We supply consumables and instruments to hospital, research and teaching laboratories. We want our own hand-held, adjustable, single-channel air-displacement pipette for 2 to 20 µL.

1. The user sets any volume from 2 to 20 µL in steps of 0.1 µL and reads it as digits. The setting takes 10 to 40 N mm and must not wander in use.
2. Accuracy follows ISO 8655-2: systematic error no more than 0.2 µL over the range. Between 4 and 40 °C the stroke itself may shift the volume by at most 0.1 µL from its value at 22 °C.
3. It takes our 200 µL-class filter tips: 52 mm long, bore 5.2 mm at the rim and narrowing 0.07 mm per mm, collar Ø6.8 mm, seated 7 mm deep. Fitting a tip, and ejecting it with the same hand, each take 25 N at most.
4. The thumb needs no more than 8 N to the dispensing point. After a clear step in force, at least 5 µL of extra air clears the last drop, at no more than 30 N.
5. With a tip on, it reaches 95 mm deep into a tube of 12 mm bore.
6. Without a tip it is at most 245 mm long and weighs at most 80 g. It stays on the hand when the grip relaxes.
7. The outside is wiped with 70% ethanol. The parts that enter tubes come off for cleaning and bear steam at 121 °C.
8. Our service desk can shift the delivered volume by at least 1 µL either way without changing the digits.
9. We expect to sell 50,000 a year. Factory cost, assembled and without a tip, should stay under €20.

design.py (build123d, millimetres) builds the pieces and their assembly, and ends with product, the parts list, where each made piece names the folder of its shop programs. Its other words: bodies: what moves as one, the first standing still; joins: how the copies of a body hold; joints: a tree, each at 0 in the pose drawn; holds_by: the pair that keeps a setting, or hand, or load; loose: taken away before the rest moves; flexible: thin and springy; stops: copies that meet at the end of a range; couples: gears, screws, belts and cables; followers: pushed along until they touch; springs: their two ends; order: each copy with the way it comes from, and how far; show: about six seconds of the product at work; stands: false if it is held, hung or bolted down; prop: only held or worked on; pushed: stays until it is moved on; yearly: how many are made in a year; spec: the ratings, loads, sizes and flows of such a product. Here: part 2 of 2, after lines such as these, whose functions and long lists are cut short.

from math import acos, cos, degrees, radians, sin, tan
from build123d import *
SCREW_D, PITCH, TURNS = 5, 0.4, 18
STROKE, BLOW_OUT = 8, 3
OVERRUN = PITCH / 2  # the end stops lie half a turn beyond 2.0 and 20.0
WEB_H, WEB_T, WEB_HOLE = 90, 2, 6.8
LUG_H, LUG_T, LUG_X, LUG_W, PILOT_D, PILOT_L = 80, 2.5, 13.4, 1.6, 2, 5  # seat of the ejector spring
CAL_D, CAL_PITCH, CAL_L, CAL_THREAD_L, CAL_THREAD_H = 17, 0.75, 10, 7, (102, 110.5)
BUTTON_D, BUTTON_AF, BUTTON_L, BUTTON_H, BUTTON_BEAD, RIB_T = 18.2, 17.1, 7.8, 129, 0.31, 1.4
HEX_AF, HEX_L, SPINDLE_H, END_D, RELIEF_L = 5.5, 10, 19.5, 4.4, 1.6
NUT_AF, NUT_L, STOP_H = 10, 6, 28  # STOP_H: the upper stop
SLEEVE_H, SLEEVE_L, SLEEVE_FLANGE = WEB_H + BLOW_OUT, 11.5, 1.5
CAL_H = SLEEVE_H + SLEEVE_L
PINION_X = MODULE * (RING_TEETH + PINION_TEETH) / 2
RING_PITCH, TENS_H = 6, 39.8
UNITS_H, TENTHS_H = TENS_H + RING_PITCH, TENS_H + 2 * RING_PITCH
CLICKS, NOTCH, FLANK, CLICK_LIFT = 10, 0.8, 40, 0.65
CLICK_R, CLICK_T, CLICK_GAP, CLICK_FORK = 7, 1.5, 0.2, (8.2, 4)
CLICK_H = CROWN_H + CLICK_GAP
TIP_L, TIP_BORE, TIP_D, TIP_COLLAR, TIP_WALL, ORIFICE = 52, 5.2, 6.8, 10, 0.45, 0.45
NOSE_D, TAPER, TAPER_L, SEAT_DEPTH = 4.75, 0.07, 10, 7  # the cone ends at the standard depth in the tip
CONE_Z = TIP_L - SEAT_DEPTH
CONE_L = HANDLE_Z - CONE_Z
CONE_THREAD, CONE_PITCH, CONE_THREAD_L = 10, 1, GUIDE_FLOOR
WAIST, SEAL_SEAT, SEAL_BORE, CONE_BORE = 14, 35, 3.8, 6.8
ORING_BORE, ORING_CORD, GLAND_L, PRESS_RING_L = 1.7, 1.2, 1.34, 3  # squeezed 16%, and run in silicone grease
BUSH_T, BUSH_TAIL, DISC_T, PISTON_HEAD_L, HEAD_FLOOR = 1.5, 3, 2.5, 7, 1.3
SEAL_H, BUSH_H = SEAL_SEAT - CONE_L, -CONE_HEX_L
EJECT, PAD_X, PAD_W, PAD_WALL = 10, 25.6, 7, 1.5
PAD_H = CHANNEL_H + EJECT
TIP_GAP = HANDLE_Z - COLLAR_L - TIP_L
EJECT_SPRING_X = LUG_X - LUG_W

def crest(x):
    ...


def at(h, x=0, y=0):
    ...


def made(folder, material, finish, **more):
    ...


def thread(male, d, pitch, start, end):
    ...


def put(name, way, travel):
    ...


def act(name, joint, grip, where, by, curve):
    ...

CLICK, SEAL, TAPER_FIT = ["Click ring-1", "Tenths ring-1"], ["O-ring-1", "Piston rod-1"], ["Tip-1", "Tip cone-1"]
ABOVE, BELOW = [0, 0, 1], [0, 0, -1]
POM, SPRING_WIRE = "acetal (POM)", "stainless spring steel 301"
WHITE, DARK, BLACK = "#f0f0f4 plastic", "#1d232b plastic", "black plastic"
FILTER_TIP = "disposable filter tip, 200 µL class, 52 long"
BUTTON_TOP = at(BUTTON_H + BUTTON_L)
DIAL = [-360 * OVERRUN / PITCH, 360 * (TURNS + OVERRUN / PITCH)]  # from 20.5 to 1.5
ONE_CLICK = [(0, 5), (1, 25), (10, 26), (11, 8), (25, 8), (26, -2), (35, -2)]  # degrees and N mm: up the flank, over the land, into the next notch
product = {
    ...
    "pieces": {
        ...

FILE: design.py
        "Tip cone": made("tip_cone", "PVDF", DARK, threads=thread(True, CONE_THREAD, CONE_PITCH, CONE_L, CONE_L + CONE_THREAD_L)),
        "O-ring": {"bought": "ORING 1.7x1.2", "material": "rubber FKM", "finish": "black rubber"},
        "Press ring": made("press_ring", POM, WHITE),
        "Seal spring": made("seal_spring", SPRING_WIRE, "stainless steel"),
        "Bush": made("bush", POM, BLACK),
        "Piston spring": made("piston_spring", SPRING_WIRE, "stainless steel"),
        "Piston head": made("piston_head", POM, WHITE),
        "Piston rod": made("piston_rod", "stainless steel 316", "stainless steel"),
        "Ejector pusher": made("ejector_pusher", POM, DARK),
        "Ejector spring": made("ejector_spring", SPRING_WIRE, "stainless steel"),
        "Ejector collar": made("ejector_collar", "PP", DARK),
        "Tip": {"bought": FILTER_TIP, "material": "PP medical", "finish": "clear", "grams": 0.26, "prop": True},
        "Tip filter": {"bought": FILTER_TIP, "material": "HDPE", "finish": "#e8dcdc plastic", "grams": 0.02, "prop": True},  # sintered and porous
    },
    "bodies": {
        "frame": ["Handle-1"],
        "nut": ["Volume nut-1"],
        "shaft": ["Spindle-1", "Stem-1", "Button-1", "E-clip-1"],
        "piston": ["Piston head-1", "Piston rod-1", "Piston spring-1"],  # only the spring's upper end moves with it
        "calibrator": ["Calibration nut-1", "Friction ring-1"],
        "sleeve": ["Stop sleeve-1"],
        "tenths ring": ["Tenths ring-1"],
        "click ring": ["Click ring-1"],
        "first pinion": ["Carry pinion-1"],
        "units ring": ["Units ring-1"],
        "second pinion": ["Carry pinion-2"],
        "tens ring": ["Tens ring-1"],
        "ejector": ["Ejector pusher-1", "Ejector collar-1"],  # the latch between them has 0.35 of play
        "tip": ["Tip-1", "Tip filter-1"],
    },
    "joins": [
        ["Hook insert-1", "Handle-1", "snap"], ["Counter cover-1", "Counter cup-1", "snap"], ["Button-1", "Stem-1", "snap"],
        ["Cross pin-1", "Nut guide-1", "press"], ["Cross pin-2", "Nut guide-1", "press"], ["Stem-1", "Spindle-1", "overmould"],
        ["Piston head-1", "Piston rod-1", "overmould"], ["Ejector collar-1", "Ejector pusher-1", "snap"],
    ],
    "joints": [
        {"name": "plunger", "type": "slide", "on": "frame", "moves": "nut", "at": at(STOP_H - NUT_L / 2), "axis": BELOW, "range": [0, STROKE + BLOW_OUT]},
        {"name": "volume", "type": "screw", "on": "nut", "moves": "shaft", "at": at(STOP_H - NUT_L / 2), "axis": BELOW, "pitch": PITCH, "range": DIAL,
         "holds_by": CLICK},
        {"name": "piston", "type": "slide", "on": "frame", "moves": "piston", "at": at(BUSH_H), "axis": BELOW, "range": [-OVERRUN, STROKE + BLOW_OUT]},
        {"name": "calibration", "type": "screw", "on": "frame", "moves": "calibrator", "at": at(CAL_H), "axis": ABOVE, "pitch": CAL_PITCH, "range": [-360, 360],
         "holds_by": ["Friction ring-1", "Handle-1"]},  # the range is its working range, which no stop ends
        {"name": "blow-out", "type": "slide", "on": "calibrator", "moves": "sleeve", "at": at(CAL_H), "axis": BELOW,
         "range": [0, BLOW_OUT]},  # the sleeve only rests against the nut, whose setting changes this travel by up to 0.75
        {"name": "tenths", "type": "hinge", "on": "frame", "moves": "tenths ring", "at": at(TENTHS_H), "axis": BELOW},
        {"name": "click", "type": "slide", "on": "frame", "moves": "click ring", "at": at(CLICK_H), "axis": ABOVE, "range": [0, CLICK_LIFT]},
        {"name": "first carry", "type": "hinge", "on": "frame", "moves": "first pinion", "at": at(UNITS_H + 1, PINION_X), "axis": ABOVE},
        {"name": "units", "type": "hinge", "on": "frame", "moves": "units ring", "at": at(UNITS_H), "axis": BELOW},
        {"name": "second carry", "type": "hinge", "on": "frame", "moves": "second pinion", "at": at(TENS_H + 1, PINION_X), "axis": ABOVE},
        {"name": "tens", "type": "hinge", "on": "frame", "moves": "tens ring", "at": at(TENS_H), "axis": BELOW},
        {"name": "eject", "type": "slide", "on": "frame", "moves": "ejector", "at": at(LUG_H, EJECT_SPRING_X), "axis": BELOW, "range": [0, EJECT]},
        {"name": "tip", "type": "slide", "on": "frame", "moves": "tip", "at": [0, 0, TIP_L], "axis": BELOW, "range": [0, 20], "loose": True,
         "holds_by": TAPER_FIT},
    ],
    "stops": [
        {"joint": "plunger", "at": 0, "between": ["Volume nut-1", "Counter cover-1"]},
        {"joint": "blow-out", "at": 0, "between": ["Stop sleeve-1", "Calibration nut-1"]},
        {"joint": "blow-out", "at": BLOW_OUT, "between": ["Stop sleeve-1", "Handle-1"]},
        {"joint": "volume", "at": DIAL[0], "between": ["E-clip-1", "Volume nut-1"]},
        {"joint": "volume", "at": DIAL[1], "between": ["Spindle-1", "Volume nut-1"]},
        {"joint": "click", "at": 0, "between": CLICK},
        {"joint": "eject", "at": 0, "between": ["Ejector collar-1", "Handle-1"]},
        {"joint": "eject", "at": EJECT, "between": ["Ejector pusher-1", "Handle-1"]},
    ],
    "couples": [
        {"follows": "tenths", "drive": "volume", "ratio": 1, "between": ["Tenths ring-1", "Spindle-1"]},  # no gears: the hexagon slides through the ring
    ],
    "followers": [
        {"joint": "piston", "between": ["Piston head-1", "Spindle-1"], "toward": -1},
        {"joint": "blow-out", "between": ["Stop sleeve-1", "Stem-1"], "toward": -1},
        {"joint": "click", "between": CLICK, "toward": -1},
        {"joint": "first carry", "between": ["Carry pinion-1", "Tenths ring-1"], "pushed": True},
        {"joint": "units", "between": ["Units ring-1", "Carry pinion-1"], "pushed": True},
        {"joint": "second carry", "between": ["Carry pinion-2", "Units ring-1"], "pushed": True},
        {"joint": "tens", "between": ["Tens ring-1", "Carry pinion-2"], "pushed": True},
    ],
    "springs": [
        {"copy": "Piston spring-1", "from": ["frame", at(BUSH_H + BUSH_T)], "to": ["piston", at(SPINDLE_H - DISC_T)]},
        {"copy": "Seal spring-1", "from": ["frame", at(SEAL_H + GLAND_L + PRESS_RING_L)], "to": ["frame", at(BUSH_H - BUSH_TAIL)]},
        {"copy": "Blow-out spring-1", "from": ["frame", at(WEB_H)], "to": ["sleeve", at(CAL_H - SLEEVE_FLANGE)]},
        {"copy": "Click spring-1", "from": ["frame", at(WEB_H - WEB_T)], "to": ["click ring", at(CLICK_H + CLICK_T)]},
        {"copy": "Ejector spring-1", "from": ["frame", at(LUG_H, EJECT_SPRING_X)], "to": ["ejector", at(PAD_H, EJECT_SPRING_X)]},
    ],
    "order": [
        {"group": "counter", "steps": [
            {"put": ["Counter cup-1"]}, put("Pinion pin-1", BELOW, 35), put("Tenths ring-1", BELOW, 35),
            put("Carry pinion-1", BELOW, 30), put("Units ring-1", BELOW, 30), put("Carry pinion-2", BELOW, 20), put("Tens ring-1", BELOW, 20),
            put("Counter cover-1", BELOW, 10)]},
        {"group": "plunger", "steps": [{"put": ["Spindle-1"]}, put("Stem-1", ABOVE, 10)]},  # the stem is moulded on the spindle
        {"group": "piston", "steps": [{"put": ["Piston rod-1"]}, put("Piston head-1", ABOVE, 10)]},  # the head is moulded on the rod
        {"group": "cone", "steps": [
            {"put": ["Tip cone-1"]}, put("O-ring-1", ABOVE, 60), put("Press ring-1", ABOVE, 60), put("Seal spring-1", ABOVE, 60),
            put("Bush-1", ABOVE, 25), put("Piston spring-1", ABOVE, 20), put("@piston", ABOVE, 70)]},
        {"group": "calibrator", "steps": [{"put": ["Calibration nut-1"]}, put("Friction ring-1", ABOVE, 5)]},
        {"group": "pusher", "steps": [{"put": ["Ejector pusher-1"]}, put("Ejector spring-1", [-1, 0, 0], 8)]},
        {"put": ["Handle-1"]}, put("Blow-out spring-1", ABOVE, 35), put("Stop sleeve-1", ABOVE, 30), put("@calibrator", ABOVE, 18),
        put("Click spring-1", BELOW, 95), put("Click ring-1", BELOW, 70),
        put("@counter", BELOW, 65), put("@plunger", ABOVE, 105), put("Volume nut-1", BELOW, 32), {"put": ["E-clip-1"], "path": [[-5.4, 0, 0], [0, 0, -25]]},
        put("Wave washer-1", BELOW, 32), put("Nut guide-1", BELOW, 32), {"put": ["Cross pin-1", "Cross pin-2"], "from": [0, 1, 0], "travel": 20},
        put("Button-1", ABOVE, 10), put("Hook insert-1", ABOVE, 10), put("@cone", BELOW, 25), put("@pusher", ABOVE, 120),
        put("Ejector collar-1", BELOW, 105),
        {"put": ["Tip-1", "Tip filter-1"], "from": BELOW, "travel": 20},
    ],
    "show": [
        {"move": {"volume": 720}, "seconds": 1.5}, {"move": {"volume": 0}, "seconds": 1},
        {"move": {"plunger": STROKE}, "seconds": 0.6}, {"move": {"plunger": 0}, "seconds": 0.8},
        {"move": {"plunger": STROKE + BLOW_OUT}, "seconds": 0.8}, {"move": {"plunger": 0}, "seconds": 0.5},
        {"move": {"eject": EJECT, "tip": EJECT - TIP_GAP}, "seconds": 0.5}, {"move": {"eject": 0, "tip": 20}, "seconds": 0.4},
    ],
    "spec": {
        "size": [22, 59, 218], "grams": 66,
        "mates": [["Tip cone-1", "tip cone 200"]],
        "wetted": ["Tip-1"], "meets": ["water", "ethanol"], "range_c": [4, 40],
        "flows": [{"of": "air", "bar": 0.05, "in": [0, 0, CONE_Z + SEAL_SEAT - 5], "out": [0, 0, CONE_Z + 0.5], "bore": 1.5}],
        "work": [{"drive": "plunger", "by": "finger", "out": "piston", "travel": STROKE + BLOW_OUT, "newtons": 1},
                 {"drive": "volume", "by": "finger", "out": "piston", "travel": TURNS * PITCH + 2 * OVERRUN, "newtons": 1}],
        "loads": [{"joint": "plunger", "newtons": 30}, {"joint": "eject", "newtons": 25}, {"on": "Tip cone-1", "newtons": 20, "way": ABOVE, "at": [0, 0, TIP_L - 3]}],
        "acts": [
            act("volume dial", "volume", "Button-1", at(BUTTON_H + 3, y=-BUTTON_D / 2),
                ["Click spring-1", CLICK, ["Tenths ring-1", "Counter cover-1"], ["Spindle-1", "Volume nut-1"]],
                [[360 * k / CLICKS + turn, torque] for k in range(CLICKS) for turn, torque in ONE_CLICK] + [[360, ONE_CLICK[0][1]]]),
            act("tip on", "tip", "Tip-1", [0, -TIP_D / 2, TIP_L - 4], [TAPER_FIT], [[SEAT_DEPTH, 0], [0.6, 0], [0.3, 9], [0, 19]]),
            act("plunger first stop", "plunger", "Button-1", BUTTON_TOP, ["Piston spring-1", SEAL, "grease"], [[0, 4.1], [STROKE, 6.6]]),
            act("release to fill", "plunger", "Button-1", BUTTON_TOP, ["Piston spring-1", SEAL, "grease"], [[STROKE, -5.7], [0, -3.2]]),
            act("plunger blow-out", "plunger", "Button-1", BUTTON_TOP, ["Piston spring-1", "Blow-out spring-1", SEAL, "grease"],
                [[STROKE - 0.4, 6.5], [STROKE, 6.6], [STROKE + 0.1, 18.5], [STROKE + BLOW_OUT, 23.2]]),
            act("tip eject", "eject", "Ejector pusher-1", at(crest(18), 18), ["Ejector spring-1", TAPER_FIT],
                [[0, 2.1], [1.3, 2.5], [1.4, 16], [2, 2.7], [EJECT, 5.1]]),
        ],
    },
}
